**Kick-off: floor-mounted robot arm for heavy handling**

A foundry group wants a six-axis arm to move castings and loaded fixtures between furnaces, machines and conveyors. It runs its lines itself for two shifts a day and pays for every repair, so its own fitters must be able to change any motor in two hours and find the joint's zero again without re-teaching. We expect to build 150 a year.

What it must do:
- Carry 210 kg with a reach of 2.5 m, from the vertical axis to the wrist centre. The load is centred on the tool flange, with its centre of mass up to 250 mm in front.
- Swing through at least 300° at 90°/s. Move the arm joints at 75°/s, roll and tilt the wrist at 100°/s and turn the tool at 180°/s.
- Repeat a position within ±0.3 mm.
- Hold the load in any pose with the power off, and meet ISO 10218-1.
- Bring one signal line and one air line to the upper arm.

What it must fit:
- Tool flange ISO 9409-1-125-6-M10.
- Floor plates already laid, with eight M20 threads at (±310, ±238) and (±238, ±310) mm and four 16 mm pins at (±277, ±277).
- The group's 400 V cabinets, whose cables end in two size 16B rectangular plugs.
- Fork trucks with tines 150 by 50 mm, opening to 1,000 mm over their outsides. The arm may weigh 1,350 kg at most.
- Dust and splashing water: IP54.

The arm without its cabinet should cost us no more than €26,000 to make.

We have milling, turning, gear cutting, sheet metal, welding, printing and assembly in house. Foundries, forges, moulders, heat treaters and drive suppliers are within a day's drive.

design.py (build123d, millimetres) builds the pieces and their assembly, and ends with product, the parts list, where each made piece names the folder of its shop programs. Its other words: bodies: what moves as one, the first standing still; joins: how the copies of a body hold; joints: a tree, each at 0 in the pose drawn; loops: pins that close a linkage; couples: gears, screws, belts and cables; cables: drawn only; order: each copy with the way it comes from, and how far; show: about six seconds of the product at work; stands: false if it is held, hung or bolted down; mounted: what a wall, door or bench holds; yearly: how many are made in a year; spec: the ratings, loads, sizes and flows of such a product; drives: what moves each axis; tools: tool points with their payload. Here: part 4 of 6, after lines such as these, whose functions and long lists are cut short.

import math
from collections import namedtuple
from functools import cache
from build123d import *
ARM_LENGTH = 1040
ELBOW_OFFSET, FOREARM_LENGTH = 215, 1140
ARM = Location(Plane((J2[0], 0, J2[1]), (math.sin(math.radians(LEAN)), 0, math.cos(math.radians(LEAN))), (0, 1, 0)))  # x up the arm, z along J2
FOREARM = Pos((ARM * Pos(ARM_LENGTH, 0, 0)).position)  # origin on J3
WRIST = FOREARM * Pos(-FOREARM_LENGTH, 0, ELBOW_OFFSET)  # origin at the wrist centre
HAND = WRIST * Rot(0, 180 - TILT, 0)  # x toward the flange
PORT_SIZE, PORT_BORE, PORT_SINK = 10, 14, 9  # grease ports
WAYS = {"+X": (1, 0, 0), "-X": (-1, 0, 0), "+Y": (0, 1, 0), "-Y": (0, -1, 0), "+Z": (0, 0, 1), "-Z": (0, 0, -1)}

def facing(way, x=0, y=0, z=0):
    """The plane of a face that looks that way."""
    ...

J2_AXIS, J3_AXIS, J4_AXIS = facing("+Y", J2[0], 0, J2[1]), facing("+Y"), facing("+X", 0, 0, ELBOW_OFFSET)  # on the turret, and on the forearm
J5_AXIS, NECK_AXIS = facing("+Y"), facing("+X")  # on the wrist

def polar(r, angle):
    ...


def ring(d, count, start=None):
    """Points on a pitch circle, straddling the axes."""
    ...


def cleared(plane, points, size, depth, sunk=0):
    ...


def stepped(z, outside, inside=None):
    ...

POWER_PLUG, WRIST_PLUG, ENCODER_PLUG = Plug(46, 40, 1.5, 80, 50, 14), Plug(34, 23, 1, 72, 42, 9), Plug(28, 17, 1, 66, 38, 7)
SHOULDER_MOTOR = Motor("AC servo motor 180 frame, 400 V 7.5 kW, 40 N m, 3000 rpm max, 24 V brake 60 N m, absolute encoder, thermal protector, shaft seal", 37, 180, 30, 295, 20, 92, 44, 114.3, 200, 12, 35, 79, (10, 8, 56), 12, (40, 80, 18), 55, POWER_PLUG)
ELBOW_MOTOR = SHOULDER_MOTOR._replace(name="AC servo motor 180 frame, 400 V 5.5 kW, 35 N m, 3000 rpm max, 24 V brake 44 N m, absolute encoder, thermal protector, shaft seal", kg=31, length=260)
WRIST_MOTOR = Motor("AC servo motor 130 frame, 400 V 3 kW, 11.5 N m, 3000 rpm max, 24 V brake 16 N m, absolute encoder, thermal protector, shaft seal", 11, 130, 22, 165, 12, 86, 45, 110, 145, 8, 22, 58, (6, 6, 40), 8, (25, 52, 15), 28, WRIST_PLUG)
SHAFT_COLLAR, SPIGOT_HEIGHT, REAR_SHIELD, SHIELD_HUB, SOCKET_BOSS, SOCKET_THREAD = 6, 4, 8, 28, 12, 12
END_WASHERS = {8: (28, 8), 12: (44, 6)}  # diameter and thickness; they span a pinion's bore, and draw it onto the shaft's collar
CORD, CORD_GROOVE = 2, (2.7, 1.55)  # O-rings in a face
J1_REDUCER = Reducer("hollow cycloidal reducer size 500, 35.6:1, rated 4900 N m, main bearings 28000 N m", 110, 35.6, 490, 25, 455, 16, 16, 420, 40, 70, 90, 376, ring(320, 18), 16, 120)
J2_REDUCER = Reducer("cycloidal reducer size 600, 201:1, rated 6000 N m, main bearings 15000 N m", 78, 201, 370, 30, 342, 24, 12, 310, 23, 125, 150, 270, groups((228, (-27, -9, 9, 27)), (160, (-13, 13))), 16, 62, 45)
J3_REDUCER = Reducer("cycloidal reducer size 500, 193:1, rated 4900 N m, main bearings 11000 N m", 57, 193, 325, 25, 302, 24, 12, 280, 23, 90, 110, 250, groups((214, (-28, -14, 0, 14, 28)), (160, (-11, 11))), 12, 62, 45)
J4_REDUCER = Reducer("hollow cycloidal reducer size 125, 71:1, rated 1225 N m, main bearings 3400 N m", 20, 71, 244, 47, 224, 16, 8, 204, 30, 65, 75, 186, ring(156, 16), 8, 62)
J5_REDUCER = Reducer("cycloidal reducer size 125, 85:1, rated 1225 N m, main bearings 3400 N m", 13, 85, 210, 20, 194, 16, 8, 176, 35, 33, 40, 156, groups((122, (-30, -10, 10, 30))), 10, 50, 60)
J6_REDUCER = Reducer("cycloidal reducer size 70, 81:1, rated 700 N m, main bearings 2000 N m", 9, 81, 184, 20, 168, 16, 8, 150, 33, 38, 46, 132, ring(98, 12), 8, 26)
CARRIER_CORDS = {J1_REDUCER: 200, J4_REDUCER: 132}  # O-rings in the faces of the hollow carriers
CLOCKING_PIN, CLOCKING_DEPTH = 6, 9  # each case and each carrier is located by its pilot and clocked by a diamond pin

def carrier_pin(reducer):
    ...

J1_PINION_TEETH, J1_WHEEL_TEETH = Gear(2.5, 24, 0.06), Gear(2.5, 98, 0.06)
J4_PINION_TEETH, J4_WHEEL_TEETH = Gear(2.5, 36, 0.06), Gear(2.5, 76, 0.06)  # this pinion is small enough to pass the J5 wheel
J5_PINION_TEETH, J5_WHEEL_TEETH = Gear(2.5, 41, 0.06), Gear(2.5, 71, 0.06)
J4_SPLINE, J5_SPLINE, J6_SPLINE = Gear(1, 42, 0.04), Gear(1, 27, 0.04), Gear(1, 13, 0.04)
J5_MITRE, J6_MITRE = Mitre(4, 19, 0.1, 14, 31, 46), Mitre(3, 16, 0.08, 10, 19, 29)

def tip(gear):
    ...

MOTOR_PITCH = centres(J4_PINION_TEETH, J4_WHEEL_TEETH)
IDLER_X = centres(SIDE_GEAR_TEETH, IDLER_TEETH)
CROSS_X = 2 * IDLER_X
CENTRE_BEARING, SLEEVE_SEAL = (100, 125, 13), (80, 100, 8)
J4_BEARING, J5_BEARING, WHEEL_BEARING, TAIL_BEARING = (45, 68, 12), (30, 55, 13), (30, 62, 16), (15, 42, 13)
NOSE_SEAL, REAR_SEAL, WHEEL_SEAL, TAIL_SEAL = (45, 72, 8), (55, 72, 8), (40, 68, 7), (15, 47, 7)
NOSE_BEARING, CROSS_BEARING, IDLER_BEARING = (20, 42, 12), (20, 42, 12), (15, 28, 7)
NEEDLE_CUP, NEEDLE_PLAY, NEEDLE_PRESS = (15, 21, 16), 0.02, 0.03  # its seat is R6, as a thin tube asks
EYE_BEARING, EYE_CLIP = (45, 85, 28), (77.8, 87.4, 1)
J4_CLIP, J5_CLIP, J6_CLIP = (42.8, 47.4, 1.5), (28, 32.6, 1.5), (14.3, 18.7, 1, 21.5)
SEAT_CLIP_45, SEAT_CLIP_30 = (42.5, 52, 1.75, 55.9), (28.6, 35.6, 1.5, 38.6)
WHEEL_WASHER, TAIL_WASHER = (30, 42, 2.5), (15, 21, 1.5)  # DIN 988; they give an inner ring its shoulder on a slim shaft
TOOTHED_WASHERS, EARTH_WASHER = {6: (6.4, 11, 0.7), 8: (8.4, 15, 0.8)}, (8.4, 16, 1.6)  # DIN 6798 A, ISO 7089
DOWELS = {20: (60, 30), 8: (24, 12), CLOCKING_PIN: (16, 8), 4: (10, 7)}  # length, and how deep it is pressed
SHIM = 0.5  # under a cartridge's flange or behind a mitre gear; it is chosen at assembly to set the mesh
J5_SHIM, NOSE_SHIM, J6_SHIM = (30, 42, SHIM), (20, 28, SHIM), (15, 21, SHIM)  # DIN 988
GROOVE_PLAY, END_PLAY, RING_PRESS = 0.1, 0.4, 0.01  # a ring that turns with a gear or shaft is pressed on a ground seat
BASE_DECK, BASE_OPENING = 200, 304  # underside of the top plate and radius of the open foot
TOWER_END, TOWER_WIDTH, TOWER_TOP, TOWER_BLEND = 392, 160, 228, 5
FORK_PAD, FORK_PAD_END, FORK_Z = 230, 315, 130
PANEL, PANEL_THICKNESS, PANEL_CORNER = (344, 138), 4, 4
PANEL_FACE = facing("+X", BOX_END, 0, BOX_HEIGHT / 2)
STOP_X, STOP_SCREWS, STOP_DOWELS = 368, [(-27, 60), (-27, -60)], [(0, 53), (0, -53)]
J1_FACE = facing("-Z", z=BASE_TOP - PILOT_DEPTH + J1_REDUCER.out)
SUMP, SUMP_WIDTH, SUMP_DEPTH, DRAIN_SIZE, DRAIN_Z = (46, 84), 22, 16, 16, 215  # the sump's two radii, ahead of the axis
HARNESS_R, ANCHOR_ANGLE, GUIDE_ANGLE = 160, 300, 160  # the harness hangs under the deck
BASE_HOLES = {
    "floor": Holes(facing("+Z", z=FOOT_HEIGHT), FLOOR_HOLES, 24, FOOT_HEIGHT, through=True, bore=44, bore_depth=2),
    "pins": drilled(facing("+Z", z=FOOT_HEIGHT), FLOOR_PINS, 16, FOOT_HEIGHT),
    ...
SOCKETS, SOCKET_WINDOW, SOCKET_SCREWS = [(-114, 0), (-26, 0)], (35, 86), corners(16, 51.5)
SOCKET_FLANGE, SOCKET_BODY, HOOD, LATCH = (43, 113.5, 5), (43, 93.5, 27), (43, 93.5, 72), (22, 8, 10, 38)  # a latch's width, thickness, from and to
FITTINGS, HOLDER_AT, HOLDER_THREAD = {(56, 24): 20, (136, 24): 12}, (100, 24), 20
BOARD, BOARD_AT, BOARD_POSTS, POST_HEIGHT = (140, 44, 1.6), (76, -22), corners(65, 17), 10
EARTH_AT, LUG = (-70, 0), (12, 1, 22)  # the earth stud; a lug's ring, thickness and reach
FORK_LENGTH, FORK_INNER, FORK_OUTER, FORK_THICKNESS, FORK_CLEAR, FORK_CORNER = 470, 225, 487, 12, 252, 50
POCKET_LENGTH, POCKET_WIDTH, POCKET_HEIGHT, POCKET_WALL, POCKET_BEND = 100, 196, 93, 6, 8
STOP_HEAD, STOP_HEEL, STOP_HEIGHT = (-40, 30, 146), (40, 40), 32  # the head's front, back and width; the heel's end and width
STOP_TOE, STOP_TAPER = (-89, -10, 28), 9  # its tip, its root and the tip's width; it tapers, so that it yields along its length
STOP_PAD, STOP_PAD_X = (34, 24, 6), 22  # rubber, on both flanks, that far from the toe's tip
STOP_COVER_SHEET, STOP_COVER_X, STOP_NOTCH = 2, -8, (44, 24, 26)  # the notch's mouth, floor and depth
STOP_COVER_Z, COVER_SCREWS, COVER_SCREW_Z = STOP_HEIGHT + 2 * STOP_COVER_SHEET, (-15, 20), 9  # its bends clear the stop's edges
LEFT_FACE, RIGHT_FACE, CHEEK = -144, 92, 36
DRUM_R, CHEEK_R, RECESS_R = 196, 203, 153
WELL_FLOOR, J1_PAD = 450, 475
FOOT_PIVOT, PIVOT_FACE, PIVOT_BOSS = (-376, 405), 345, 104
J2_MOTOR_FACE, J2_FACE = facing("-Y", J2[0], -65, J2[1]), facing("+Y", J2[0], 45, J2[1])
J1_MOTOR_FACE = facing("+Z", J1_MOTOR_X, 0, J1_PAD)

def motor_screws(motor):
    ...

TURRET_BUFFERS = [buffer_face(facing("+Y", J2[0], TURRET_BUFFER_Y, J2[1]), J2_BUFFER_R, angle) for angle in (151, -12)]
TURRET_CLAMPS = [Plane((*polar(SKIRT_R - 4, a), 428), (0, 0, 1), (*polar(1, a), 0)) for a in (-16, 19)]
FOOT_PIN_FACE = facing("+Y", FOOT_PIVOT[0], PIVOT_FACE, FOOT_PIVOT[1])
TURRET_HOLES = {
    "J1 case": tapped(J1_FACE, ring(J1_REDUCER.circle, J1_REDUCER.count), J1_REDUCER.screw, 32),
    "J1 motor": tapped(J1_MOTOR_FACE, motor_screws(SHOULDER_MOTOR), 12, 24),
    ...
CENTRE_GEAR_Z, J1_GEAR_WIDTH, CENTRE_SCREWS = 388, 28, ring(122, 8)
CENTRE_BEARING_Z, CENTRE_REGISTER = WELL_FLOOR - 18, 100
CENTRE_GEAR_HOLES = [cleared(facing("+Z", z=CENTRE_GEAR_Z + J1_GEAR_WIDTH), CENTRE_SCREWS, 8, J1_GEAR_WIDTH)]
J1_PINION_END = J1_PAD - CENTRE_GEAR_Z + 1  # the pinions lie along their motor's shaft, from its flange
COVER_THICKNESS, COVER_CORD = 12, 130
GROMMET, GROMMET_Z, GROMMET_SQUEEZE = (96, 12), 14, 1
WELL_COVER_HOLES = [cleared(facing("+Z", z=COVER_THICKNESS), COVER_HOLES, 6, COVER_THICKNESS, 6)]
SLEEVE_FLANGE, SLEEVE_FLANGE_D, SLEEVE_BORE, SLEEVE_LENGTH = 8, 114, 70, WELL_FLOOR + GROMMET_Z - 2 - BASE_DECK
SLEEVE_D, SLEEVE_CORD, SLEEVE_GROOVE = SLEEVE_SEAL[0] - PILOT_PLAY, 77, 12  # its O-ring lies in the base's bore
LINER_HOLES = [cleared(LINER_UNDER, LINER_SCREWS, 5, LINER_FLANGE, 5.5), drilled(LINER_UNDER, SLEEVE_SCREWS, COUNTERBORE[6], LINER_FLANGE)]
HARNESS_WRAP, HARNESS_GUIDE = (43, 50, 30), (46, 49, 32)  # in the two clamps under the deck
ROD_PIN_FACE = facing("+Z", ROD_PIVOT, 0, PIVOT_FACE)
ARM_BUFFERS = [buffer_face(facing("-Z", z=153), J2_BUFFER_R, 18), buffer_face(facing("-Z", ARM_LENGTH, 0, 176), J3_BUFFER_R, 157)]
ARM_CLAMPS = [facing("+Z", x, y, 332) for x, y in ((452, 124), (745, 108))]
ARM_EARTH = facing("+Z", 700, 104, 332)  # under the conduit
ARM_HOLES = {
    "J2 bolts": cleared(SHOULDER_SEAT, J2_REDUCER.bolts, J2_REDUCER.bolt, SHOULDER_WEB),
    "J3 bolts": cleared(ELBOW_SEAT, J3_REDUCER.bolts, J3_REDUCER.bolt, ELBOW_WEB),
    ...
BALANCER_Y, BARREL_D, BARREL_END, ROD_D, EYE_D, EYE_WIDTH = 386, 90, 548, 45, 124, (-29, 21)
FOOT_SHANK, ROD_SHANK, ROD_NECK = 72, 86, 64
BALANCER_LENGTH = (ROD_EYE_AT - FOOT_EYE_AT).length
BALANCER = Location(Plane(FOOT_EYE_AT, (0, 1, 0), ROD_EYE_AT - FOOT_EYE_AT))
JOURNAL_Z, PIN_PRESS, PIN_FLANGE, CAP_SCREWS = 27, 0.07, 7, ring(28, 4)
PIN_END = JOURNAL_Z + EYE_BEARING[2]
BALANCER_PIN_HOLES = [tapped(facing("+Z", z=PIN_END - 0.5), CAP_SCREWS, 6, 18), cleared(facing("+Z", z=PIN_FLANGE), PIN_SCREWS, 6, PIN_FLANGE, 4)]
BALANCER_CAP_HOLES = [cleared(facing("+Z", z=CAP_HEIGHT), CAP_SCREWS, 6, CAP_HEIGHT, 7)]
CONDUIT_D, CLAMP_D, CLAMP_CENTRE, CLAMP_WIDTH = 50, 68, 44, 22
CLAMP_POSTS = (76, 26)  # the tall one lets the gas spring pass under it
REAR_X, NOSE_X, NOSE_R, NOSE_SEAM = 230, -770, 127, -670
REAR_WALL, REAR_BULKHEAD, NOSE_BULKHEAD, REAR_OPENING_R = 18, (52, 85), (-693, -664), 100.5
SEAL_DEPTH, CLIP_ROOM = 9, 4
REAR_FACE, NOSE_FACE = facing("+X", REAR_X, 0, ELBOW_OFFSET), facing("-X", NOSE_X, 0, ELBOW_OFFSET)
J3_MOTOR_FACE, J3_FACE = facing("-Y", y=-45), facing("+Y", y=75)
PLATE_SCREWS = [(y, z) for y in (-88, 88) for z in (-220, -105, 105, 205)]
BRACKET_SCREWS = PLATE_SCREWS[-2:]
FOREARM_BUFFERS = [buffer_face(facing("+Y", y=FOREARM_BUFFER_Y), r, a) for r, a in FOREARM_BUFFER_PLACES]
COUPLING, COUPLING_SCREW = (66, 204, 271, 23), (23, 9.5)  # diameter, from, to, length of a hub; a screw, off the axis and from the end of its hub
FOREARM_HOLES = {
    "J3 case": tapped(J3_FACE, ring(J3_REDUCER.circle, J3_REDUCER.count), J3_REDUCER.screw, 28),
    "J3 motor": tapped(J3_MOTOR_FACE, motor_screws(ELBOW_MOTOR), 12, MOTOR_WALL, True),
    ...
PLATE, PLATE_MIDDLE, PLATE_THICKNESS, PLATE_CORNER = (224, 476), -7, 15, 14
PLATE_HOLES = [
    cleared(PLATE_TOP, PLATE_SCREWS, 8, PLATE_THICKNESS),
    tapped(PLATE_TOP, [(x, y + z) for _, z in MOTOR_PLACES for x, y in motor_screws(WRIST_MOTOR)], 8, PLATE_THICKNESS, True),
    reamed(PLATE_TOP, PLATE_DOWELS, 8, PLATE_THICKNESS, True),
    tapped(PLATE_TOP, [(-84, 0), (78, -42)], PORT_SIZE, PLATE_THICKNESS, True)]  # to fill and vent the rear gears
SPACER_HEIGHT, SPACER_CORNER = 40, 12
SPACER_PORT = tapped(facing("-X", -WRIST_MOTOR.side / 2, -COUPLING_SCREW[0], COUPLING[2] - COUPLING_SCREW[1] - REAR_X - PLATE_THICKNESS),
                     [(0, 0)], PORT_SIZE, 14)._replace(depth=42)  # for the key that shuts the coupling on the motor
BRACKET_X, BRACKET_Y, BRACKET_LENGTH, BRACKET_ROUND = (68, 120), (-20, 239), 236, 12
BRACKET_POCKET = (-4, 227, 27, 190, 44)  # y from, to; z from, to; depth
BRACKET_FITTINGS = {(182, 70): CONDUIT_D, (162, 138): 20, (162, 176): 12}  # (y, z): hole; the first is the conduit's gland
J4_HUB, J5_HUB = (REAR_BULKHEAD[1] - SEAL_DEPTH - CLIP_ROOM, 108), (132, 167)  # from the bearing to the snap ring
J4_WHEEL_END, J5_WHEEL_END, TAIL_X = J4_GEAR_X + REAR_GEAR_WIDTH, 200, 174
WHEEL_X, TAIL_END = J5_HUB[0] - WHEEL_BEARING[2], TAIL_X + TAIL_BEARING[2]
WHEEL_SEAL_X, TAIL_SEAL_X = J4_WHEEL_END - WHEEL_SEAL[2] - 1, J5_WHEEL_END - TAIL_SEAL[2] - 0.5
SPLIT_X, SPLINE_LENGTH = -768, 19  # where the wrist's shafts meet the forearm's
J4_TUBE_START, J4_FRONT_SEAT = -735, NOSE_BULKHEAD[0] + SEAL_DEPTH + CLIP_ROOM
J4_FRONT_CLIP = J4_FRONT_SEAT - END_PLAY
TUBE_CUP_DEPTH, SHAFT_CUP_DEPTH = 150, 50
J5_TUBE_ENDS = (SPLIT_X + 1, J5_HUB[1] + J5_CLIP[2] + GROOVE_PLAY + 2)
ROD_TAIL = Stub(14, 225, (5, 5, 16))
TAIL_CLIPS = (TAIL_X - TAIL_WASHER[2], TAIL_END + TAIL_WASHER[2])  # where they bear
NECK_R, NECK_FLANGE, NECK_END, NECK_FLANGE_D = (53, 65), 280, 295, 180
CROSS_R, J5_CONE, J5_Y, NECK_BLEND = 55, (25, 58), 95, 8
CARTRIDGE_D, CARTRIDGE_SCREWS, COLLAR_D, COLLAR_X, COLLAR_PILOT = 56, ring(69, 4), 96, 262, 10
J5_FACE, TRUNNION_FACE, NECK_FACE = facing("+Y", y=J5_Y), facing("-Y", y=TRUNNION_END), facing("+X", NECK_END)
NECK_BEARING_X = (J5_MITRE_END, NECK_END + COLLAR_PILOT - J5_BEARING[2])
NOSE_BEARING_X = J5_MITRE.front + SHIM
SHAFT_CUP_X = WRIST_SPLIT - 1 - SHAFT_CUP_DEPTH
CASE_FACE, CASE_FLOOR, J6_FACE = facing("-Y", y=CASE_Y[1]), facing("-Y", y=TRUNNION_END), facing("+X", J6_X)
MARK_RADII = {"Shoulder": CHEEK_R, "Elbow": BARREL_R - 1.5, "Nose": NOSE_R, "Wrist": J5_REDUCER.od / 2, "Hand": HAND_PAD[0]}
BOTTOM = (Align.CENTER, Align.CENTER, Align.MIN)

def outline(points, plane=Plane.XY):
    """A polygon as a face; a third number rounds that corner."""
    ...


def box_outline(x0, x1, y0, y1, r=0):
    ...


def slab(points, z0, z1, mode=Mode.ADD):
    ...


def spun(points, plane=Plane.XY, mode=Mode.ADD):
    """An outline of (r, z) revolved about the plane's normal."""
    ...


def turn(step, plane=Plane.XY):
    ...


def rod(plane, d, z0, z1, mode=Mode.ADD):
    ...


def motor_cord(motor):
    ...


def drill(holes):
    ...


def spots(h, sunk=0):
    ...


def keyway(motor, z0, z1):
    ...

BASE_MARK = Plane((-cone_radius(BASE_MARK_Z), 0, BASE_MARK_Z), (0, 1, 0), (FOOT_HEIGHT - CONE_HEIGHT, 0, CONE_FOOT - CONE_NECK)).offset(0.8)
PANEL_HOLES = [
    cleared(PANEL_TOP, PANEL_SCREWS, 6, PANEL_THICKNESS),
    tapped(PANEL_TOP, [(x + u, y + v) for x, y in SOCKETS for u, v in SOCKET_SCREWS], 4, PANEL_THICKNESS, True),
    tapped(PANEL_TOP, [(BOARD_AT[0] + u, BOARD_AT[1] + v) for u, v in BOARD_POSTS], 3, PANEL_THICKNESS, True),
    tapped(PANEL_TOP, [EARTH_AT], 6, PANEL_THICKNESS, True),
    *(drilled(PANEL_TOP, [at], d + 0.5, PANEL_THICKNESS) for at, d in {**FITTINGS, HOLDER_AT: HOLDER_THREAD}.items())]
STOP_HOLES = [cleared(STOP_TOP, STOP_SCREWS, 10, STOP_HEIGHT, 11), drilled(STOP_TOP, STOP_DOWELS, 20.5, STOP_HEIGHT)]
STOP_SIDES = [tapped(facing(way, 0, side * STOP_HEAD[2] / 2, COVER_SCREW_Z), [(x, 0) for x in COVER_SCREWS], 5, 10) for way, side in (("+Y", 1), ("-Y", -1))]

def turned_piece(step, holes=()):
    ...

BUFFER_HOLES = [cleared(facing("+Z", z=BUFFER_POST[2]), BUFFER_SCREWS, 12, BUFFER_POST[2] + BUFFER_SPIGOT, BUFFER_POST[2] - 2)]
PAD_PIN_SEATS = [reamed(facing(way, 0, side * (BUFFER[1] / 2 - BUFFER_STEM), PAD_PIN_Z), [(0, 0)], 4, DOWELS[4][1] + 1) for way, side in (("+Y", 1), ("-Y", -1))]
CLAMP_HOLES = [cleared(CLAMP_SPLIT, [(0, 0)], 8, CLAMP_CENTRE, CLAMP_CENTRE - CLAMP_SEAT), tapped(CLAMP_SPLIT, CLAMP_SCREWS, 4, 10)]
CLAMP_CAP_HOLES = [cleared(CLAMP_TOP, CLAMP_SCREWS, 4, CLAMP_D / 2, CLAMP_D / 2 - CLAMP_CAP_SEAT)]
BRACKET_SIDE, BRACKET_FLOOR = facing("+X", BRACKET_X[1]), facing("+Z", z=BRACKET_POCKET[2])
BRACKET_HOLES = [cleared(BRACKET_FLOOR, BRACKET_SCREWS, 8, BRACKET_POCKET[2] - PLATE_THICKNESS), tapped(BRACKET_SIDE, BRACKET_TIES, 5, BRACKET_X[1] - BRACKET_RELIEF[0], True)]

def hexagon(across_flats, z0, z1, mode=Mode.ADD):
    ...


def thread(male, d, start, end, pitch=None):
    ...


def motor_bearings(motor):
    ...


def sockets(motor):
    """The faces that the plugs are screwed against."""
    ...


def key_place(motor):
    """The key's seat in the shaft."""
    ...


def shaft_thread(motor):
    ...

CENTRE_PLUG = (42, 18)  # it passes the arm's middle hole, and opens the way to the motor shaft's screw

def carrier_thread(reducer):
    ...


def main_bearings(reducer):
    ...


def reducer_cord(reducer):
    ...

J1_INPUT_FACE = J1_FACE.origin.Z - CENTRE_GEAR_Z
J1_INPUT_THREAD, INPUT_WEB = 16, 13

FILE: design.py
@cache
def make_centre_cap():
    with BuildPart() as cap:
        turn(stepped(-CENTRE_PLUG[1], [(CENTRE_PLUG[0], 0)]))
        hexagon(22, -11.5, 0, Mode.SUBTRACT)
    return cap.part


@cache
def make_coupling():
    (d, start, end, hub), (off_axis, from_end) = COUPLING, COUPLING_SCREW
    with BuildPart() as coupling:
        turn(stepped(start, [(d, start + hub), (d - 6, end - hub), (d, end)], [(ROD_TAIL.shaft, start + hub - 2), (d - 10, end - hub + 2), (WRIST_MOTOR.shaft, end)]))
        for stub, way, z0, z1, z in ((ROD_TAIL, "-Y", start, start + hub - 2, start + from_end), (WRIST_MOTOR, "+Y", end - hub + 2, end, end - from_end)):
            keyway(stub, z0, z1)
            slab(box_outline(-d, 0, -0.75, 0.75), z0, z1, Mode.SUBTRACT)
            rod(facing(way, -off_axis, 0, z), 8, -2, 2)
            rod(facing(way, -off_axis, 0, z), 13.5, 10, d, Mode.SUBTRACT)
    return coupling.part


# ---------------------------------------------------------------- gas spring: z from its foot eye
BARREL_BORE, PISTON, BARREL_CAP = 76, 36, 30
ROD_TRAVEL = (-286, 12)  # longer than the arm can use between its buffers
PISTON_TOP = BARREL_END - BARREL_CAP - ROD_TRAVEL[1]


@cache
def make_spring_eye(shank, neck):
    """x along its pin; it tapers to a neck of that width on +z. The bearing lies between a shoulder and a retaining ring, and is greased by the nipple"""
    r, seat = EYE_D / 2, PIVOT_FACE + JOURNAL_Z - BALANCER_Y
    y, z = polar(r, math.degrees(math.atan2(shank, neck / 2) - math.acos(r / math.hypot(shank, neck / 2))))
    with BuildPart() as eye:
        with BuildSketch(Plane.YZ.offset(EYE_WIDTH[0])):
            with BuildLine():
                ThreePointArc((-y, z), (0, -r), (y, z))
                Polyline((y, z), (neck / 2, shank), (-neck / 2, shank), (-y, z))
            make_face()
        extrude(amount=EYE_WIDTH[1] - EYE_WIDTH[0])
        fillet([edge for edge in eye.edges() if edge.bounding_box().size.X < 1 and edge.center().Z < shank - 1], 3)
        spun([(0, r - 2), (5, r - 2), (5, r + 4), (2, r + 5), (2, r + 7), (3.25, r + 9), (2, r + 11), (0, r + 11)], facing("-Z"))
        rod(facing("-Z"), 3, 0, r + 2, Mode.SUBTRACT)
        rod(Plane.YZ, EYE_BEARING[1] - 9, EYE_WIDTH[0], seat, Mode.SUBTRACT)
        rod(Plane.YZ, EYE_BEARING[1], seat, EYE_WIDTH[1], Mode.SUBTRACT)
        rod(Plane.YZ, EYE_CLIP[1], seat + EYE_BEARING[2], seat + EYE_BEARING[2] + EYE_CLIP[2] + GROOVE_PLAY, Mode.SUBTRACT)
    return eye.part


@cache
def make_spring_barrel():
    floor, r = PISTON_TOP - PISTON + ROD_TRAVEL[0], BARREL_D / 2
    with BuildPart() as barrel:
        spun([(0, FOOT_SHANK), (r, FOOT_SHANK, 5), (r, BARREL_END, 3), (ROD_D / 2 + 0.05, BARREL_END), (ROD_D / 2 + 0.05, BARREL_END - BARREL_CAP), (BARREL_BORE / 2, BARREL_END - BARREL_CAP),
              (BARREL_BORE / 2, floor), (BARREL_BORE / 2 - 4, floor), (BARREL_BORE / 2 - 4, FOOT_SHANK + BARREL_CAP), (0, FOOT_SHANK + BARREL_CAP)])
    return barrel.part


@cache
def make_spring_rod():
    return turned_piece(stepped(PISTON_TOP - PISTON, [(BARREL_BORE - 0.1, PISTON_TOP), (ROD_D, BALANCER_LENGTH - ROD_SHANK)]))


# ---------------------------------------------------------------- connectors and fittings: z = 0 on the wall
SOCKET_DEPTH = 22


@cache
def make_socket_housing():
    with BuildPart() as housing:
        for (w, h, top), r in ((SOCKET_FLANGE, 4), (SOCKET_BODY, 6)):
            slab(box_outline(-w / 2, w / 2, -h / 2, h / 2, r), 0, top)
        width, thickness, start, end = LATCH
        for side in (1, -1):
            slab(box_outline(-width / 2, width / 2, *sorted((side * SOCKET_BODY[1] / 2, side * (SOCKET_BODY[1] / 2 + thickness)))), start, end)
        w, h = SOCKET_WINDOW
        slab(box_outline(1 - w / 2, w / 2 - 1, 2 - h / 2, h / 2 - 2, 2), -SOCKET_DEPTH, 0)
        drill([cleared(facing("+Z", z=SOCKET_FLANGE[2]), SOCKET_SCREWS, 4, SOCKET_FLANGE[2])])
    return housing.part


@cache
def make_socket_hood():
    (w, h, length), start = HOOD, SOCKET_BODY[2]
    with BuildPart() as hood:
        loft([outline(box_outline(-w / 2, w / 2, -h / 2, top, 6), Plane.XY.offset(z)) for top, z in ((h / 2, start), (h / 2, start + 25), (h / 2 - 40, start + length))], ruled=True)
        with Locations((0, -20, start + length)):
            Cylinder(18, 8, align=BOTTOM)
            Cylinder(14, 22, align=BOTTOM)
    return hood.part


FITTING_SIZES = {12: (17, 14, 6), 20: (26, 24, 10), 50: (62, 34, 40)}  # thread: outside, height, bore
FITTING_THREAD, LOCK_NUT, LOCK_NUT_FLATS = 15, 5, {12: 15, 20: 24, 50: 55}

@cache
def make_fitting(d):
    outside, height, bore = FITTING_SIZES[d]
    with BuildPart() as fitting:
        turn(stepped(-FITTING_THREAD, [(d, 0), (outside - 2, height)], [(bore, height)]))
        with BuildSketch():
            RegularPolygon(outside / 2, 12 if d > 20 else 6, major_radius=False)
            Circle(bore / 2 + 1, mode=Mode.SUBTRACT)
        extrude(amount=height / 3)
        if d > 20:
            rod(Plane.XY, CONDUIT_D + 1, 6, height, Mode.SUBTRACT)
    return fitting.part


@cache
def make_lock_nut(d):
    with BuildPart() as nut:
        hexagon(LOCK_NUT_FLATS[d], 0, LOCK_NUT)
        Hole(d / 2)
    return nut.part


CELL, CELL_FLOOR, HOLDER_FLANGE, HOLDER_NECK, CAP_TOP = (14.5, 50.5), -48, (25, 3), 10, 14  # size AA, IEC 14505


@cache
def make_cell_holder():
    with BuildPart() as holder:
        turn(stepped(CELL_FLOOR - 4, [(18, -FITTING_THREAD), (HOLDER_THREAD, 0), HOLDER_FLANGE, (HOLDER_THREAD, HOLDER_NECK)]))
        rod(Plane.XY, CELL[0] + 0.5, CELL_FLOOR, HOLDER_NECK, Mode.SUBTRACT)
    return holder.part


@cache
def make_cell_cap():
    with BuildPart() as cap:
        turn(stepped(HOLDER_FLANGE[1], [(HOLDER_FLANGE[0] - 1, CAP_TOP)]))
        rod(Plane.XY, HOLDER_THREAD, HOLDER_FLANGE[1], HOLDER_NECK + 1, Mode.SUBTRACT)
        rod(Plane.XY, 5, CELL_FLOOR + CELL[1], HOLDER_NECK + 1)
    return cap.part


@cache
def make_cell():
    return turned_piece(stepped(0, [(CELL[0], CELL[1] - 1), (5.5, CELL[1])]))


@cache
def make_earth_nut():
    with BuildPart() as nut:
        hexagon(10, 0, 5.2)
        Hole(3)
    return nut.part


@cache
def make_earth_lug():
    """Its barrel points along +x."""
    d, thickness, reach = LUG
    with BuildPart() as lug:
        rod(Plane.XY, d, 0, thickness)
        slab(box_outline(0, reach - 6, -2.5, 2.5), 0, thickness)
        rod(facing("+X", z=3), 5.5, reach - 10, reach)
        rod(Plane.XY, 6.4, 0, thickness, Mode.SUBTRACT)
    return lug.part


@cache
def make_harness_guide():
    """Its collars hold it in the clamp."""
    (bore, outside, length), collar = HARNESS_GUIDE, (HARNESS_GUIDE[2] - CLAMP_WIDTH) / 2 - 0.2
    half = [(bore / 2, 0, 4), (outside / 2 + 4, 0), (outside / 2 + 4, collar), (outside / 2, collar)]
    with BuildPart() as guide:
        spun(half + [(r, length - z, *corner) for r, z, *corner in half[::-1]])
    return guide.part


@cache
def make_user_plug():
    return turned_piece(stepped(0, [(27, 18), (21, 40), (14, 48)]))


@cache
def make_board_post():
    with BuildPart() as post:
        hexagon(5.5, 0, POST_HEIGHT)
        rod(Plane.XY, 3, -PANEL_THICKNESS, 0)
        rod(Plane.XY, 3, 3, POST_HEIGHT, Mode.SUBTRACT)
    return post.part


# ================================================================ where everything stands
def frame(z, x, origin=(0, 0, 0)):
    return Location(Plane(origin, WAYS[x], WAYS[z]))


def half_pitch(gear):
    """Turns a gap to where a tooth stood."""
    return Rot(0, 0, 180 / gear.teeth)


def up(z):
    return Pos(0, 0, z)


def heads(at, *holes):
    """Where the screws in those holes bear."""
    return [at * spot for h in holes for spot in spots(h, h.bore_depth)]


def over(at, holes, grip):
    """Where screws bear that reach those tapped holes through that thickness."""
    return [at * spot for spot in spots(holes, -grip)]


FLIP = Rot(180, 0, 0)
WORLD = Location()
PANEL_AT, STOP_AT = PANEL_FACE.location, Pos(STOP_X, 0, TOWER_TOP)
STOP_COVER_AT = STOP_AT * Pos(STOP_COVER_X, 0, STOP_COVER_Z)
FORKS = [Rot(0, 0, angle) * up(FORK_Z) for angle in (0, 180)]
POCKETS = [Pos(side * (FORK_LENGTH - POCKET_LENGTH) / 2, POCKET_WIDTH / 2 - FORK_OUTER, FORK_THICKNESS + POCKET_HEIGHT) for side in (-1, 1)]
SOCKETS_AT = [PANEL_AT * Pos(x, y, PANEL_THICKNESS) for x, y in SOCKETS]
BOARD_FRAME = PANEL_AT * Pos(*BOARD_AT) * FLIP
EARTH = PANEL_AT * Pos(*EARTH_AT) * FLIP
PLATE_AT = FOREARM * REAR_FACE.location
SHAFTS, NECK = FOREARM * J4_AXIS.location, WRIST * NECK_AXIS.location
J6_LINE = WRIST * frame("+X", "-Y") * half_pitch(J6_MITRE)
J6_ROD_AT = J6_LINE * up(FOREARM_LENGTH)
J5_INPUT_AT, TRUNNION = WRIST * frame("+Y", "-X"), WRIST * frame("-Y", "+X")
INNER_CROSS, IDLER_AT, OUTER_CROSS = (HAND * frame("-Y", "+X", (x, 0, 0)) for x in (0, IDLER_X, CROSS_X))
J6_INPUT_AT = HAND * frame("+X", "-Y", (CROSS_X, 0, 0)) * half_pitch(J6_MITRE)
SIDE_AT, FLANGE_AT = HAND * frame("+Y", "-X"), HAND * J6_FACE.location * up(J6_REDUCER.out)
FOOT_PIN, ROD_PIN = FOOT_PIN_FACE.location, ARM * ROD_PIN_FACE.location
ROD_EYE = BALANCER * up(BALANCER_LENGTH) * FLIP

Drive = namedtuple("Drive", "label motor at phase body rotor elbow reducer case carrier")  # elbow: the way its leads leave, on the motor's axes
DRIVES = {
    1: Drive("Shoulder", SHOULDER_MOTOR, frame("-Z", "-X", J1_MOTOR_FACE.origin), half_pitch(J1_PINION_TEETH), "turret", "J1 rotor", (0, 0, 1), J1_REDUCER, J1_FACE.location, J1_FACE.location),
    2: Drive("Shoulder", SHOULDER_MOTOR, frame("+Y", "-X", J2_MOTOR_FACE.origin), WORLD, "turret", "J2 rotor", (-1, 0, 1), J2_REDUCER, J2_FACE.location, ARM * up(J2_FACE.origin.Y)),
    3: Drive("Elbow", ELBOW_MOTOR, FOREARM * frame("+Y", "-X", J3_MOTOR_FACE.origin), WORLD, "forearm", "J3 rotor", (-1, 0, 1), J3_REDUCER, FOREARM * J3_FACE.location, ARM * Pos(ARM_LENGTH, 0, J3_FACE.origin.Y)),
    4: Drive("Wrist", WRIST_MOTOR, FOREARM * frame("-X", "+Z", (REAR_X + PLATE_THICKNESS, 0, ELBOW_OFFSET + MOTOR_PITCH)), half_pitch(J4_PINION_TEETH), "forearm", "J4 rotor", (-1, 0, 0), J4_REDUCER, FOREARM * NOSE_FACE.location, FOREARM * NOSE_FACE.location),
    5: Drive("Wrist", WRIST_MOTOR, FOREARM * frame("-X", "+Z", (REAR_X + PLATE_THICKNESS, 0, ELBOW_OFFSET - MOTOR_PITCH)), Rot(0, 0, 90 / J5_PINION_TEETH.teeth), "forearm", "J5 rotor", (1, 0, 0), J5_REDUCER, WRIST * J5_FACE.location, SIDE_AT * up(J5_Y)),
    6: Drive("Wrist", WRIST_MOTOR, FOREARM * frame("-X", "+Z", (REAR_X + PLATE_THICKNESS + SPACER_HEIGHT, 0, ELBOW_OFFSET)), Rot(0, 0, -90 - 180 / J6_MITRE.teeth), "forearm", "J6 shaft", (1, 0, 0), J6_REDUCER, HAND * J6_FACE.location, HAND * J6_FACE.location),
}
REDUCER_BODIES = {1: ("turret", "base"), 2: ("turret", "arm"), 3: ("forearm", "arm"), 4: ("forearm", "wrist"), 5: ("wrist", "hand"), 6: ("hand", "flange")}  # case, carrier
ROTORS = {j: drive.at * drive.phase for j, drive in DRIVES.items()}


def plug_at(j, plug):
    drive = DRIVES[j]
    face = sockets(drive.motor)[plug]
    aside = 25 if j == 1 and plug is ENCODER_PLUG else 0
    return drive.at * Location(Plane(face.origin, drive.elbow, face.z_dir)) * Rot(0, 0, aside)


def clamp_at(face, along, post=0):
    """A conduit clamp on that face, its bore along that way."""
    normal, along = face.z_axis.direction, Vector(along)
    return Location(Plane(face.position + normal * (CLAMP_CENTRE + post), normal.cross(along), along)) * up(-CLAMP_WIDTH / 2)


ARM_WAY = ARM.x_axis.direction
HANGERS = over(WORLD, BASE_HOLES["harness"], 0)
ANCHOR, GUIDE = (clamp_at(at, polar(1, angle - 90), CLAMP_POSTS[0]) for at, angle in zip(HANGERS, (ANCHOR_ANGLE, GUIDE_ANGLE)))
CLAMPS = {"turret": [clamp_at(face.location, Vector(0, 0, 1).cross(face.z_dir)) for face in TURRET_CLAMPS],
          "arm": [clamp_at(ARM * face.location, ARM_WAY, post) for face, post in zip(ARM_CLAMPS, CLAMP_POSTS)], "base": [ANCHOR, GUIDE]}
BONDS = {"base": over(WORLD, BASE_HOLES["bonds"], 0), "arm": [ARM * ARM_EARTH.location * Rot(0, 0, 180)]}
BUFFERS = {body: [at * face.location for face in faces] for body, at, faces in (("turret", WORLD, TURRET_BUFFERS), ("arm", ARM, ARM_BUFFERS), ("forearm", FOREARM, FOREARM_BUFFERS))}
FITTINGS_AT = {"base": {d: PANEL_AT * Pos(x, y, PANEL_THICKNESS) for (x, y), d in FITTINGS.items()},
               "forearm": {d: PLATE_AT * BRACKET_SIDE.location * Pos(y, z, 0) for (y, z), d in BRACKET_FITTINGS.items()}}
FITTING_WALLS = {"base": PANEL_THICKNESS, "forearm": BRACKET_X[1] - BRACKET_X[0] - BRACKET_POCKET[4]}


def mark_at(axis, angle, radius, z):
    """A zero mark lying round that axis."""
    return axis * Rot(0, 0, angle) * frame("+X", "+Y", (radius, 0, z))


PLACES = {}  # piece: [(body, location), ...]
BOUGHT = {}  # piece: its line in the parts list


def put(name, body, *locations):
    PLACES.setdefault(name, []).extend((body, at) for at in locations)


def buy(name, what, finish=None, grams=None, **more):
    BOUGHT[name] = {"bought": what, **({"finish": finish} if finish else {}), **({"grams": round(grams, 1)} if grams else {}), **more}


def places(name):
    return [at for _, at in PLACES[name]]


def copies(name, body=None):
    return [f"{name}-{k}" for k, (on, _) in enumerate(PLACES[name], 1) if body in (None, on)]


TEAL, DARK, BLACK, GREY, LIGHT = "#1f9db0 paint", "#3a3a3c paint", "#151515 paint", "#626877 paint", "#b9babc paint"
SCREWS, BEARINGS = {}, {}


def screws(name, size, length, body, locations, finish="blackened steel", locked=False):
    """Grade 12.9. The thread lock also seals the holes that run into a grease room."""
    SCREWS[name] = (size, length)
    buy(name, f"ISO4762 M{size}x{length}" + ", thread lock" * locked, finish)
    put(name, body, *locations)


def bearing(name, size, what, *seats):
    """Each seat is (location, body of the outer ring, body of the inner ring)."""
    BEARINGS[name] = size
    for half, column in (("outer", 1), ("inner", 2)):
        buy(f"{name} {half} ring", what, "steel")
        for seat in seats:
            put(f"{name} {half} ring", seat[column], seat[0])


def o_ring(name, bore, body, at):
    buy(name, f"ORING {bore}x{CORD}")
    put(name, body, at)


def dowels(body, at, holes):
    """A round dowel and a diamond pin, so that their distance need not match."""
    (x0, y0), (x1, y1), d = *holes.points, holes.d
    first_seat, second_seat = over(at, holes, -DOWELS[d][1])
    buy(f"Dowel {d}", f"ISO2338 {d}x{DOWELS[d][0]}")
    buy(f"Diamond pin {d}", f"diamond dowel pin {d} x {DOWELS[d][0]}, shank p6, hardened and ground", "steel")
    put(f"Dowel {d}", body, first_seat)
    put(f"Diamond pin {d}", body, second_seat * Rot(0, 0, math.degrees(math.atan2(y1 - y0, x1 - x0))))


def lip_seal(name, size, body, at, toward=1):
    """It stands on that place; its lip looks that way along z, at the grease."""
    buy(name, "lip seal {} x {} x {} NBR".format(*size), "black rubber", material="rubber NBR")
    put(name, body, at if toward > 0 else at * up(size[2]) * FLIP)


def circlips(name, seat, size, *seats, kind="circlip DIN 471"):
    buy(name, f"{kind} {seat} x {size[2]}", "blackened steel", material="spring steel", flexible=True)
    for body, at in seats:
        put(name, body, at)


def shim_rings(name, size, body, *locations):
    buy(name, "{} DIN 988 {} x {} x {}".format("shim ring" if size[2] == SHIM else "support ring", *size), "steel", material="spring steel")
    put(name, body, *locations)


# ---------------------------------------------------------------- motors and reducers
MOTOR_PARTS = {"frame": 0.24, "rear shield": 0.08, "stator": 0.31, "brake": 0.12, "encoder": 0.01, "bearing": 0.01, "rotor": 0.22}  # shares of its mass
REDUCER_PARTS = {"case": 0.24, "carrier": 0.41, "main bearing": 0.045, "discs": 0.22, "input": 0.04}
UNITS = {}  # the copies that come as one motor or reducer


def unit(key, name, body, *locations):
    put(name, body, *locations)
    UNITS.setdefault(key, []).extend(copies(name)[-len(locations):])


PLUGS = {POWER_PLUG: ("Power plug", "angled motor plug M40, keyed, 4 poles of 75 A and 2 of 30 A"), WRIST_PLUG: ("Wrist power plug", "angled motor plug M23, keyed, 6 poles 30 A"),
         ENCODER_PLUG: ("Encoder plug", "angled encoder plug M17, keyed, 9 poles")}


def plug_thread(male, plug, face=Plane.XY):
    return thread(male, plug.thread, face.origin, face.offset(SOCKET_THREAD).origin, plug.pitch)


for j, drive in DRIVES.items():
    motor, reducer, label, (case_body, carrier_body) = drive.motor, drive.reducer, drive.label, REDUCER_BODIES[j]
    looks = {"frame": DARK if motor is WRIST_MOTOR else BLACK, "rear shield": DARK if motor is WRIST_MOTOR else GREY, "stator": "copper", "encoder": "black plastic"}
    threads = {"frame": [plug_thread(True, motor.plug, sockets(motor)[motor.plug])], "rear shield": [plug_thread(True, ENCODER_PLUG, sockets(motor)[ENCODER_PLUG])],
               "rotor": [thread(False, motor.end_screw, *shaft_thread(motor))]}
    for part, share in MOTOR_PARTS.items():
        name = f"{label} motor {part}"
        buy(name, motor.name, looks.get(part, "steel"), 1000 * share * motor.kg, **({"threads": threads[part]} if part in threads else {}))
        unit(f"J{j} motor", name, drive.rotor if part == "rotor" else drive.body,
             *{"rotor": [ROTORS[j]], "bearing": [drive.at * at for at in motor_bearings(motor)]}.get(part, [drive.at]))
    size = "Wrist" if motor is WRIST_MOTOR else "Main"
    buy(f"{size} motor key", "parallel key DIN 6885 A {} x {} x {}".format(*motor.key), "steel")
    put(f"{size} motor key", drive.rotor, ROTORS[j] * key_place(motor).location)
    o_ring(f"{size} motor O-ring", motor_cord(motor), drive.body, drive.at * up(-CORD_GROOVE[1] / 2))
    screws(f"J{j} motor screw", motor.screw, {4: 25, 5: 25, 6: 65}.get(j, 40), drive.body, [drive.at * FLIP * Pos(x, y, motor.flange) for x, y in motor_screws(motor)], "zinc steel", locked=True)
    for plug in sockets(motor):
        name, what = PLUGS[plug]
        buy(name, what, GREY, 5 * plug.d, threads=[plug_thread(False, plug)])
        put(name, drive.body, plug_at(j, plug))

    threads = {"carrier": [thread(False, reducer.bolt, (x, y, reducer.out), (x, y, reducer.out - carrier_thread(reducer))) for x, y in reducer.bolts]}
    if j in (2, 3):
        threads["carrier"].append(thread(False, CENTRE_PLUG[0], (0, 0, reducer.out), (0, 0, reducer.out - CENTRE_PLUG[1]), 1.5))
    if j == 1:
        threads["input"] = [thread(False, 8, (x, y, J1_INPUT_FACE), (x, y, J1_INPUT_FACE + J1_INPUT_THREAD)) for x, y in CENTRE_SCREWS]
    seats = {"case": (case_body, drive.case), "carrier": (carrier_body, drive.carrier), "discs": (carrier_body, drive.carrier),
             "main bearing": (case_body, *(drive.case * at for at in main_bearings(reducer))),
             "input": {1: ("J1 input", drive.case), 2: ("J2 rotor", ROTORS[2]), 3: ("J3 rotor", ROTORS[3]), 4: ("J4 tube", drive.case), 5: ("J5 input", J5_INPUT_AT), 6: ("J6 input", J6_INPUT_AT)}[j]}
    for part, share in REDUCER_PARTS.items():
        name = f"J{j} reducer {part}"
        buy(name, reducer.name, TEAL if part in ("case", "carrier") else "steel", 1000 * share * reducer.kg, **({"threads": threads[part]} if part in threads else {}))
        unit(f"J{j} reducer", name, *seats[part])
    o_ring(f"J{j} reducer O-ring", reducer_cord(reducer), case_body, drive.case * up(CORD_GROOVE[1] / 2))
    buy("Clocking pin", f"diamond dowel pin {CLOCKING_PIN} x {DOWELS[CLOCKING_PIN][0]}, shank p6, hardened and ground", "steel")
    put("Clocking pin", case_body, drive.case * Pos(reducer.circle / 2, 0, DOWELS[CLOCKING_PIN][1]) * FLIP)
    put("Clocking pin", carrier_body, drive.carrier * Pos(*carrier_pin(reducer), reducer.out - DOWELS[CLOCKING_PIN][1]) * Rot(0, 0, reducer.pin))
    if reducer in CARRIER_CORDS:
        o_ring(f"J{j} carrier O-ring", CARRIER_CORDS[reducer], carrier_body, drive.carrier * up(reducer.out - CORD_GROOVE[1] / 2))
    screws(f"J{j} case screw", reducer.screw, {1: 50, 2: 50, 3: 50, 4: 65}.get(j, 35), case_body,
           [drive.case * Pos(x, y, reducer.flange) for x, y in ring(reducer.circle, reducer.count)], TEAL if j > 3 else "blackened steel")

for size, seats in ((12, [(1, J1_PINION_END)]), (8, [(j, WRIST_MOTOR.shaft_length + 1) for j in (4, 5)])):
    for j, z in seats:
        put(f"Shaft washer M{size}", DRIVES[j].rotor, ROTORS[j] * up(z))
        screws(f"Shaft screw M{size}", size, {12: 35, 8: 25}[size], DRIVES[j].rotor, [ROTORS[j] * up(z + END_WASHERS[size][1])], locked=True)
buy("Carrier cap", "screw plug DIN 906 M42 x 1.5, thread lock", TEAL, threads=[thread(True, CENTRE_PLUG[0], (0, 0, 0), (0, 0, -CENTRE_PLUG[1]), 1.5)])
for j in (2, 3):
    screws("Shaft screw M12", 12, 35, DRIVES[j].rotor, [ROTORS[j] * up(SHOULDER_MOTOR.shaft_length + INPUT_WEB)], locked=True)
    put("Carrier cap", "arm", DRIVES[j].carrier * up(DRIVES[j].reducer.out))

# ---------------------------------------------------------------- base
put("Base", "base", WORLD)
put("Cable sleeve", "base", up(BASE_DECK))
o_ring("Sleeve O-ring", SLEEVE_CORD, "base", up(BASE_DECK + SLEEVE_GROOVE + CORD_GROOVE[0] / 2))
put("Sleeve liner", "base", up(BASE_DECK))
buy("Drain plug", f"ISO4026 M{DRAIN_SIZE}x{DRAIN_SIZE}, thread lock")
put("Drain plug", "base", *over(WORLD, BASE_HOLES["drain"], -1))
put("Connector panel", "base", PANEL_AT)
put("Brake board", "base", BOARD_FRAME * up(POST_HEIGHT))
put("Fork plate", "base", *FORKS)
put("Fork pocket", "base", *(fork * pocket for fork in FORKS for pocket in POCKETS))
put("J1 stop", "base", STOP_AT)
put("Stop pad", "base", *(STOP_AT * Pos(STOP_TOE[0], side * STOP_TOE[2] / 2, STOP_HEIGHT / 2) * Rot(0, 0, side * STOP_TAPER) * frame(way, "+X", (STOP_PAD_X, 0, 0))
                          for way, side in (("+Y", 1), ("-Y", -1))))
buy("Stop dowel", f"dowel pin ISO 8734 A 20 x {DOWELS[20][0]}, hardened and ground", "steel", material="bearing steel 100Cr6")
put("Stop dowel", "base", *over(WORLD, BASE_HOLES["stop dowels"], -DOWELS[20][1]))
put("Stop cover", "base", STOP_COVER_AT)
put("Base mark", "base", BASE_MARK.location)
screws("J1 carrier screw", 16, 55, "base", heads(WORLD, BASE_HOLES["carrier"]))
screws("Sleeve screw", 6, 20, "base", over(WORLD, BASE_HOLES["sleeve"], SLEEVE_FLANGE))
screws("Liner screw", 5, 12, "base", heads(up(BASE_DECK), LINER_HOLES[0]), locked=True)
screws("Panel screw", 6, 12, "base", over(WORLD, BASE_HOLES["panel"], PANEL_THICKNESS), "zinc steel")
screws("Fork screw", 16, 35, "base", over(WORLD, BASE_HOLES["forks"], FORK_THICKNESS))
screws("Stop screw", 10, 40, "base", heads(STOP_AT, STOP_HOLES[0]))
screws("Stop cover screw", 5, 10, "base", [at for side in STOP_SIDES for at in over(STOP_AT, side, STOP_COVER_SHEET)])
screws("Socket screw", 4, 10, "base", over(PANEL_AT, PANEL_HOLES[1], SOCKET_FLANGE[2]), "zinc steel")
screws("Board screw", 3, 6, "base", [BOARD_FRAME * Pos(x, y, POST_HEIGHT + BOARD[2]) for x, y in BOARD_POSTS], "zinc steel")
screws("Earth screw", 6, 16, "base", [EARTH * FLIP * up(PANEL_THICKNESS)], "zinc steel")
buy("Earth lug", "ring lug M6 for 6 mm2, on a spot kept free of paint", "tin", material="copper")
put("Earth lug", "base", EARTH * Rot(0, 0, 90))
buy("Earth nut", "ISO4032 M6", "zinc steel")
put("Earth nut", "base", EARTH * up(LUG[1]))
BOUGHT["Bond lug"] = BOUGHT["Earth lug"]
for size in TOOTHED_WASHERS:
    buy(f"Toothed washer M{size}", f"serrated lock washer DIN 6798 A M{size}", "zinc steel", material="spring steel")
for body, seats in BONDS.items():
    put("Toothed washer M6", body, *seats)
    put("Bond lug", body, *(at * up(TOOTHED_WASHERS[6][2]) for at in seats))
    screws("Bond screw", 6, 12, body, [at * up(TOOTHED_WASHERS[6][2] + LUG[1]) for at in seats], "zinc steel")
buy("Earth washer", "ISO7089 M8", "zinc steel")
put("Toothed washer M8", "base", *over(WORLD, BASE_HOLES["earth"], 0))
put("Earth washer", "base", *over(WORLD, BASE_HOLES["earth"], TOOTHED_WASHERS[8][2]))
screws("Earth bolt", 8, 16, "base", over(WORLD, BASE_HOLES["earth"], TOOTHED_WASHERS[8][2] + EARTH_WASHER[2]), "zinc steel")
buy("Board post", "hexagon spacer M3 x 10, male and female", "brass", material="brass C360", threads=[thread(True, 3, (0, 0, 0), (0, 0, -PANEL_THICKNESS)), thread(False, 3, (0, 0, POST_HEIGHT), (0, 0, 3))])
put("Board post", "base", *(BOARD_FRAME * Pos(x, y, 0) for x, y in BOARD_POSTS))
for name, grams in (("Socket housing", 280), ("Socket hood", 340)):
    buy(name, "heavy-duty rectangular connector set size 16B, keyed, with two latches", LIGHT, grams)
    put(name, "base", *SOCKETS_AT)
for body, fittings in FITTINGS_AT.items():
    for d, at in fittings.items():
        buy(f"Fitting M{d}", {12: "air bulkhead fitting M12", 20: "user signal socket and plug M20, 12 poles, keyed", 50: "conduit gland M50 for conduit 50, with strain relief"}[d],
            DARK if d > 20 else "nickel", 3 * d, threads=[thread(True, d, (0, 0, 0), (0, 0, -FITTING_THREAD), 1.5)])
        buy(f"Lock nut M{d}", f"lock nut M{d} x 1.5", "nickel", material="brass C360", threads=[thread(False, d, (0, 0, 0), (0, 0, LOCK_NUT), 1.5)])
        put(f"Fitting M{d}", body, at)
        put(f"Lock nut M{d}", body, at * up(-FITTING_WALLS[body] - LOCK_NUT))
HOLDER = PANEL_AT * Pos(*HOLDER_AT, PANEL_THICKNESS)
CAP_THREAD = (HOLDER_THREAD, (0, 0, HOLDER_FLANGE[1]), (0, 0, HOLDER_NECK), 1.5)
for name, grams, threads in (("Cell holder", 22, [thread(True, HOLDER_THREAD, (0, 0, 0), (0, 0, -FITTING_THREAD), 1.5), thread(True, *CAP_THREAD)]), ("Cell cap", 9, [thread(False, *CAP_THREAD)])):
    buy(name, "panel holder for one AA cell, IP67, with screw cap", "nickel", grams, threads=threads)
    put(name, "base", HOLDER)
buy("Cell", "lithium cell ER14505, 3.6 V 2.4 Ah", "white plastic", 18)
put("Cell", "base", HOLDER * up(CELL_FLOOR))
BOUGHT["Holder nut"] = BOUGHT[f"Lock nut M{HOLDER_THREAD}"]
put("Holder nut", "base", HOLDER * up(-PANEL_THICKNESS - LOCK_NUT))
buy("User plug", BOUGHT["Fitting M20"]["bought"], "nickel", 70)
put("User plug", "base", FITTINGS_AT["base"][20] * up(FITTING_SIZES[20][1]))

# ---------------------------------------------------------------- turret, lower arm and balancer
put("Turret", "turret", WORLD)
put("Well cover", "turret", up(WELL_FLOOR))
o_ring("Cover O-ring", COVER_CORD, "turret", up(WELL_FLOOR + CORD_GROOVE[1] / 2))
lip_seal("Sleeve seal", SLEEVE_SEAL, "turret", up(WELL_FLOOR - 1), -1)
put("Grommet", "turret", up(WELL_FLOOR + GROMMET_Z))
put("Centre gear", "J1 input", WORLD)
put("J1 pinion", "J1 rotor", ROTORS[1])
put("Shoulder mark", "turret", mark_at(J2_AXIS.location, 200, CHEEK_R, RIGHT_FACE - CHEEK / 2))
put("Lower arm", "arm", ARM)
bearing("Centre bearing", CENTRE_BEARING, "ball bearing 6820, 100 x 125 x 13", (up(CENTRE_BEARING_Z), "turret", "J1 input"))
screws("Centre gear screw", 8, 40, "J1 input", heads(WORLD, *CENTRE_GEAR_HOLES), locked=True)
screws("Well cover screw", 6, 20, "turret", heads(up(WELL_FLOOR), *WELL_COVER_HOLES), locked=True)
screws("J2 carrier screw", 16, 65, "arm", heads(ARM, ARM_HOLES["J2 bolts"]), TEAL)
screws("J3 carrier screw", 12, 50, "arm", heads(ARM, ARM_HOLES["J3 bolts"]), TEAL)
buy("Grease plug", f"ISO4026 M{PORT_SIZE}x10, thread lock")
put("Grease plug", "turret", *heads(WORLD, TURRET_HOLES["J1 ports"], TURRET_HOLES["J2 ports"]))
for body, pin in (("turret", FOOT_PIN), ("arm", ROD_PIN)):
    put("Balancer pin", body, pin)
    put("Balancer cap", body, pin * up(PIN_END))
    screws("Cap screw", 6, 25, body, heads(pin * up(PIN_END), *BALANCER_CAP_HOLES), locked=True)
    screws("Pin screw", 6, 12, body, heads(pin, BALANCER_PIN_HOLES[1]), locked=True)
bearing("Eye bearing", EYE_BEARING, "sealed spherical roller bearing BS2-2209-2RS, 45 x 85 x 28", (FOOT_PIN * up(JOURNAL_Z), "barrel", "turret"), (ROD_PIN * up(JOURNAL_Z), "piston", "arm"))
buy("Eye clip", f"single-turn retaining ring, light series, for bore {EYE_BEARING[1]}", "blackened steel", material="spring steel", flexible=True)
for body, pin in (("barrel", FOOT_PIN), ("piston", ROD_PIN)):
    put("Eye clip", body, pin * up(PIN_END))
# The spring is pinned empty and then charged. It pushes the arm toward 13 degrees back; at full reach it has 19 kN and gives 4.7 kN m, which balances the empty arm.
# The drive then holds 5.6 kN m of the rated load, or 7.2 for a short time when it reaches over backward. With J1 at its peak, J2's bearings are tilted by up to 14.5 kN m.
for name, body, at, finish, grams in (("barrel", "barrel", BALANCER, "#4a4718 paint", 9500), ("foot eye", "barrel", BALANCER, DARK, 3000),
                                      ("rod", "piston", BALANCER, "chrome", 5200), ("rod eye", "piston", ROD_EYE, DARK, 3900)):
    buy(f"Gas spring {name}", "counterbalance gas spring 16 kN, stroke 300, with eyes and charging valve", finish, grams)
    unit("Gas spring", f"Gas spring {name}", body, at)
buy("Pad pin", f"ISO2338 4x{DOWELS[4][0]}")
for body, seats in BUFFERS.items():
    put("Buffer", body, *seats)
    put("Buffer pad", body, *seats)
    put("Pad pin", body, *(pin for at in seats for holes in PAD_PIN_SEATS for pin in over(at, holes, -DOWELS[4][1])))
    screws("Buffer screw", 12, 30, body, [head for at in seats for head in heads(at, *BUFFER_HOLES)], locked=True)
for body, seats in CLAMPS.items():
    put("Conduit clamp", body, *seats)
    put("Clamp cap", body, *seats)
    screws("Clamp cap screw", 4, 20, body, [head for at in seats for head in heads(at, *CLAMP_CAP_HOLES)], locked=True)

screws("Turret clamp screw", 8, 20, "turret", [head for at in CLAMPS["turret"] for head in heads(at, CLAMP_HOLES[0])], locked=True)
for name, screw, length, face, clamp in zip(("Tall clamp post", "Clamp post"), ("Tall post screw", "Post screw"), (100, 50), ARM_CLAMPS, CLAMPS["arm"]):
    put(name, "arm", ARM * face.location)
    screws(screw, 8, length, "arm", heads(clamp, CLAMP_HOLES[0]), locked=True)
put("Tall clamp post", "base", *HANGERS)
screws("Tall post screw", 8, 100, "base", [head for at in CLAMPS["base"] for head in heads(at, CLAMP_HOLES[0])], locked=True)
buy("Harness wrap", "split rubber sleeve {} x {} x {}, EPDM".format(*HARNESS_WRAP), "black rubber", material="rubber")
put("Harness wrap", "base", ANCHOR * up((CLAMP_WIDTH - HARNESS_WRAP[2]) / 2))
buy("Harness guide", "split sliding bush {} x {} x {}, polyamide, with collars and rounded mouths".format(*HARNESS_GUIDE), "black plastic", material="PA6")
put("Harness guide", "base", GUIDE * up((CLAMP_WIDTH - HARNESS_GUIDE[2]) / 2))

# ---------------------------------------------------------------- forearm and its nested shafts
put("Forearm", "forearm", FOREARM)
put("Motor plate", "forearm", PLATE_AT)
put("Motor spacer", "forearm", PLATE_AT * up(PLATE_THICKNESS))
o_ring("Wrist motor O-ring", motor_cord(WRIST_MOTOR), "forearm", PLATE_AT * up(PLATE_THICKNESS + CORD_GROOVE[1] / 2))
buy("Plate seal", f"O-ring cord {CORD} NBR, spliced", "black rubber", material="rubber NBR")
put("Plate seal", "forearm", PLATE_AT * up(CORD_GROOVE[1] / 2))
put("Conduit bracket", "forearm", PLATE_AT)
put("Elbow mark", "forearm", mark_at(FOREARM * J3_AXIS.location, 65, MARK_RADII["Elbow"], 69))
put("Nose mark", "forearm", mark_at(SHAFTS, 180, NOSE_R, NOSE_X + 14))
put("Grease plug", "forearm", *heads(FOREARM, FOREARM_HOLES["J3 ports"]), *(at for k in (0, 1) for at in over(FOREARM, FOREARM_HOLES[f"nose port {k}"], -1)))
for name, seats in (("Vent plug", [at for end in ("rear", "nose") for at in over(FOREARM, FOREARM_HOLES[f"{end} vents"], -1)]),
                    ("Oil plug", [*over(PLATE_AT, PLATE_HOLES[3], -1), *(at for port in ("drain", "level") for at in over(FOREARM, FOREARM_HOLES[port], -1))]),
                    ("Spacer plug", over(PLATE_AT * up(PLATE_THICKNESS), SPACER_PORT, -1))):
    BOUGHT[name] = BOUGHT["Grease plug"]
    put(name, "forearm", *seats)
lip_seal("Nose seal", NOSE_SEAL, "forearm", SHAFTS * up(NOSE_BULKHEAD[0] + SEAL_DEPTH - NOSE_SEAL[2]), -1)
lip_seal("Rear seal", REAR_SEAL, "forearm", SHAFTS * up(REAR_BULKHEAD[1] - REAR_SEAL[2]))
lip_seal("Wheel seal", WHEEL_SEAL, "J4 tube", SHAFTS * up(WHEEL_SEAL_X))
lip_seal("Tail seal", TAIL_SEAL, "J5 tube", SHAFTS * up(TAIL_SEAL_X))
put("J4 pinion", "J4 rotor", ROTORS[4])
put("J5 pinion", "J5 rotor", ROTORS[5])
for axis in ("J4", "J5"):
    put(f"{axis} tube", f"{axis} tube", SHAFTS)
    put(f"{axis} wheel", f"{axis} tube", SHAFTS)
for name, at in (("J5 sleeve", SHAFTS * up(SPLIT_X)), ("J5 shaft", NECK), ("J5 mitre gear", NECK)):
    put(name, "J5 shaft", at)
for name, at in (("J6 rod", J6_ROD_AT), ("J6 sleeve", J6_ROD_AT * up(SPLIT_X)), ("J6 shaft", J6_LINE), ("J6 mitre gear", J6_LINE)):
    put(name, "J6 shaft", at)
buy("Coupling", "metal bellows coupling 14 to 22, both clamp hubs with keyway, 66 x 67, 60 N m", "steel", 600)  # twice J6's peak of 29 N m
put("Coupling", "J6 shaft", J6_ROD_AT)
buy("Rod key", "parallel key DIN 6885 A {} x {} x {}".format(*ROD_TAIL.key), "steel")
put("Rod key", "J6 shaft", J6_ROD_AT * key_place(ROD_TAIL).location)
buy("Needle cup", "sealed drawn cup needle bearing HK1516-2RS, 15 x 21 x 16, greased for life", "steel", 15)
put("Needle cup", "J5 tube", SHAFTS * up(J5_TUBE_ENDS[0] + TUBE_CUP_DEPTH - NEEDLE_CUP[2]), SHAFTS * up(J5_TUBE_ENDS[1] - TUBE_CUP_DEPTH))
put("Needle cup", "J5 shaft", NECK * up(SHAFT_CUP_X))
shim_rings("Wheel washer", WHEEL_WASHER, "J5 tube", SHAFTS * up(WHEEL_X - WHEEL_WASHER[2]))
shim_rings("Tail washer", TAIL_WASHER, "J6 shaft", J6_ROD_AT * up(TAIL_CLIPS[0]), J6_ROD_AT * up(TAIL_END))
shim_rings("Nose shim", NOSE_SHIM, "J6 shaft", J6_LINE * up(J5_MITRE.front))
dowels("forearm", FOREARM, FOREARM_HOLES["dowels"])
screws("Plate screw", 8, 30, "forearm", [PLATE_AT * Pos(x, y, PLATE_THICKNESS) for x, y in PLATE_SCREWS if (x, y) not in BRACKET_SCREWS], "zinc steel", locked=True)
screws("Bracket screw", 8, 40, "forearm", heads(PLATE_AT, BRACKET_HOLES[0]), "zinc steel", locked=True)
bearing("J4 bearing", J4_BEARING, "sealed ball bearing 6909-2RS, 45 x 68 x 12", *((SHAFTS * up(x), "forearm", "J4 tube") for x in (J4_FRONT_SEAT, J4_HUB[0] - J4_BEARING[2])))
bearing("Wheel bearing", WHEEL_BEARING, "sealed ball bearing 6206-2RS, 30 x 62 x 16", (SHAFTS * up(WHEEL_X), "J4 tube", "J5 tube"))
bearing("J5 bearing", J5_BEARING, "ball bearing 6006, 30 x 55 x 13", *((NECK * up(x), "wrist", "J5 shaft") for x in NECK_BEARING_X))
bearing("Tail bearing", TAIL_BEARING, "sealed ball bearing 6302-2RS, 15 x 42 x 13", (SHAFTS * up(TAIL_X), "J5 tube", "J6 shaft"))
bearing("Nose bearing", NOSE_BEARING, "ball bearing 6004, 20 x 42 x 12", (NECK * up(NOSE_BEARING_X), "J5 shaft", "J6 shaft"))
circlips("J4 seat clip", 45, SEAT_CLIP_45, ("J4 tube", SHAFTS * up(J4_FRONT_CLIP - SEAT_CLIP_45[2])))
circlips("J5 seat clip", 30, SEAT_CLIP_30, ("J5 shaft", NECK * up(NECK_END + COLLAR_PILOT)))
circlips("J4 clip", tip(J4_SPLINE), J4_CLIP, ("J4 tube", SHAFTS * up(J4_HUB[1])), kind="flat wire snap ring for shaft")
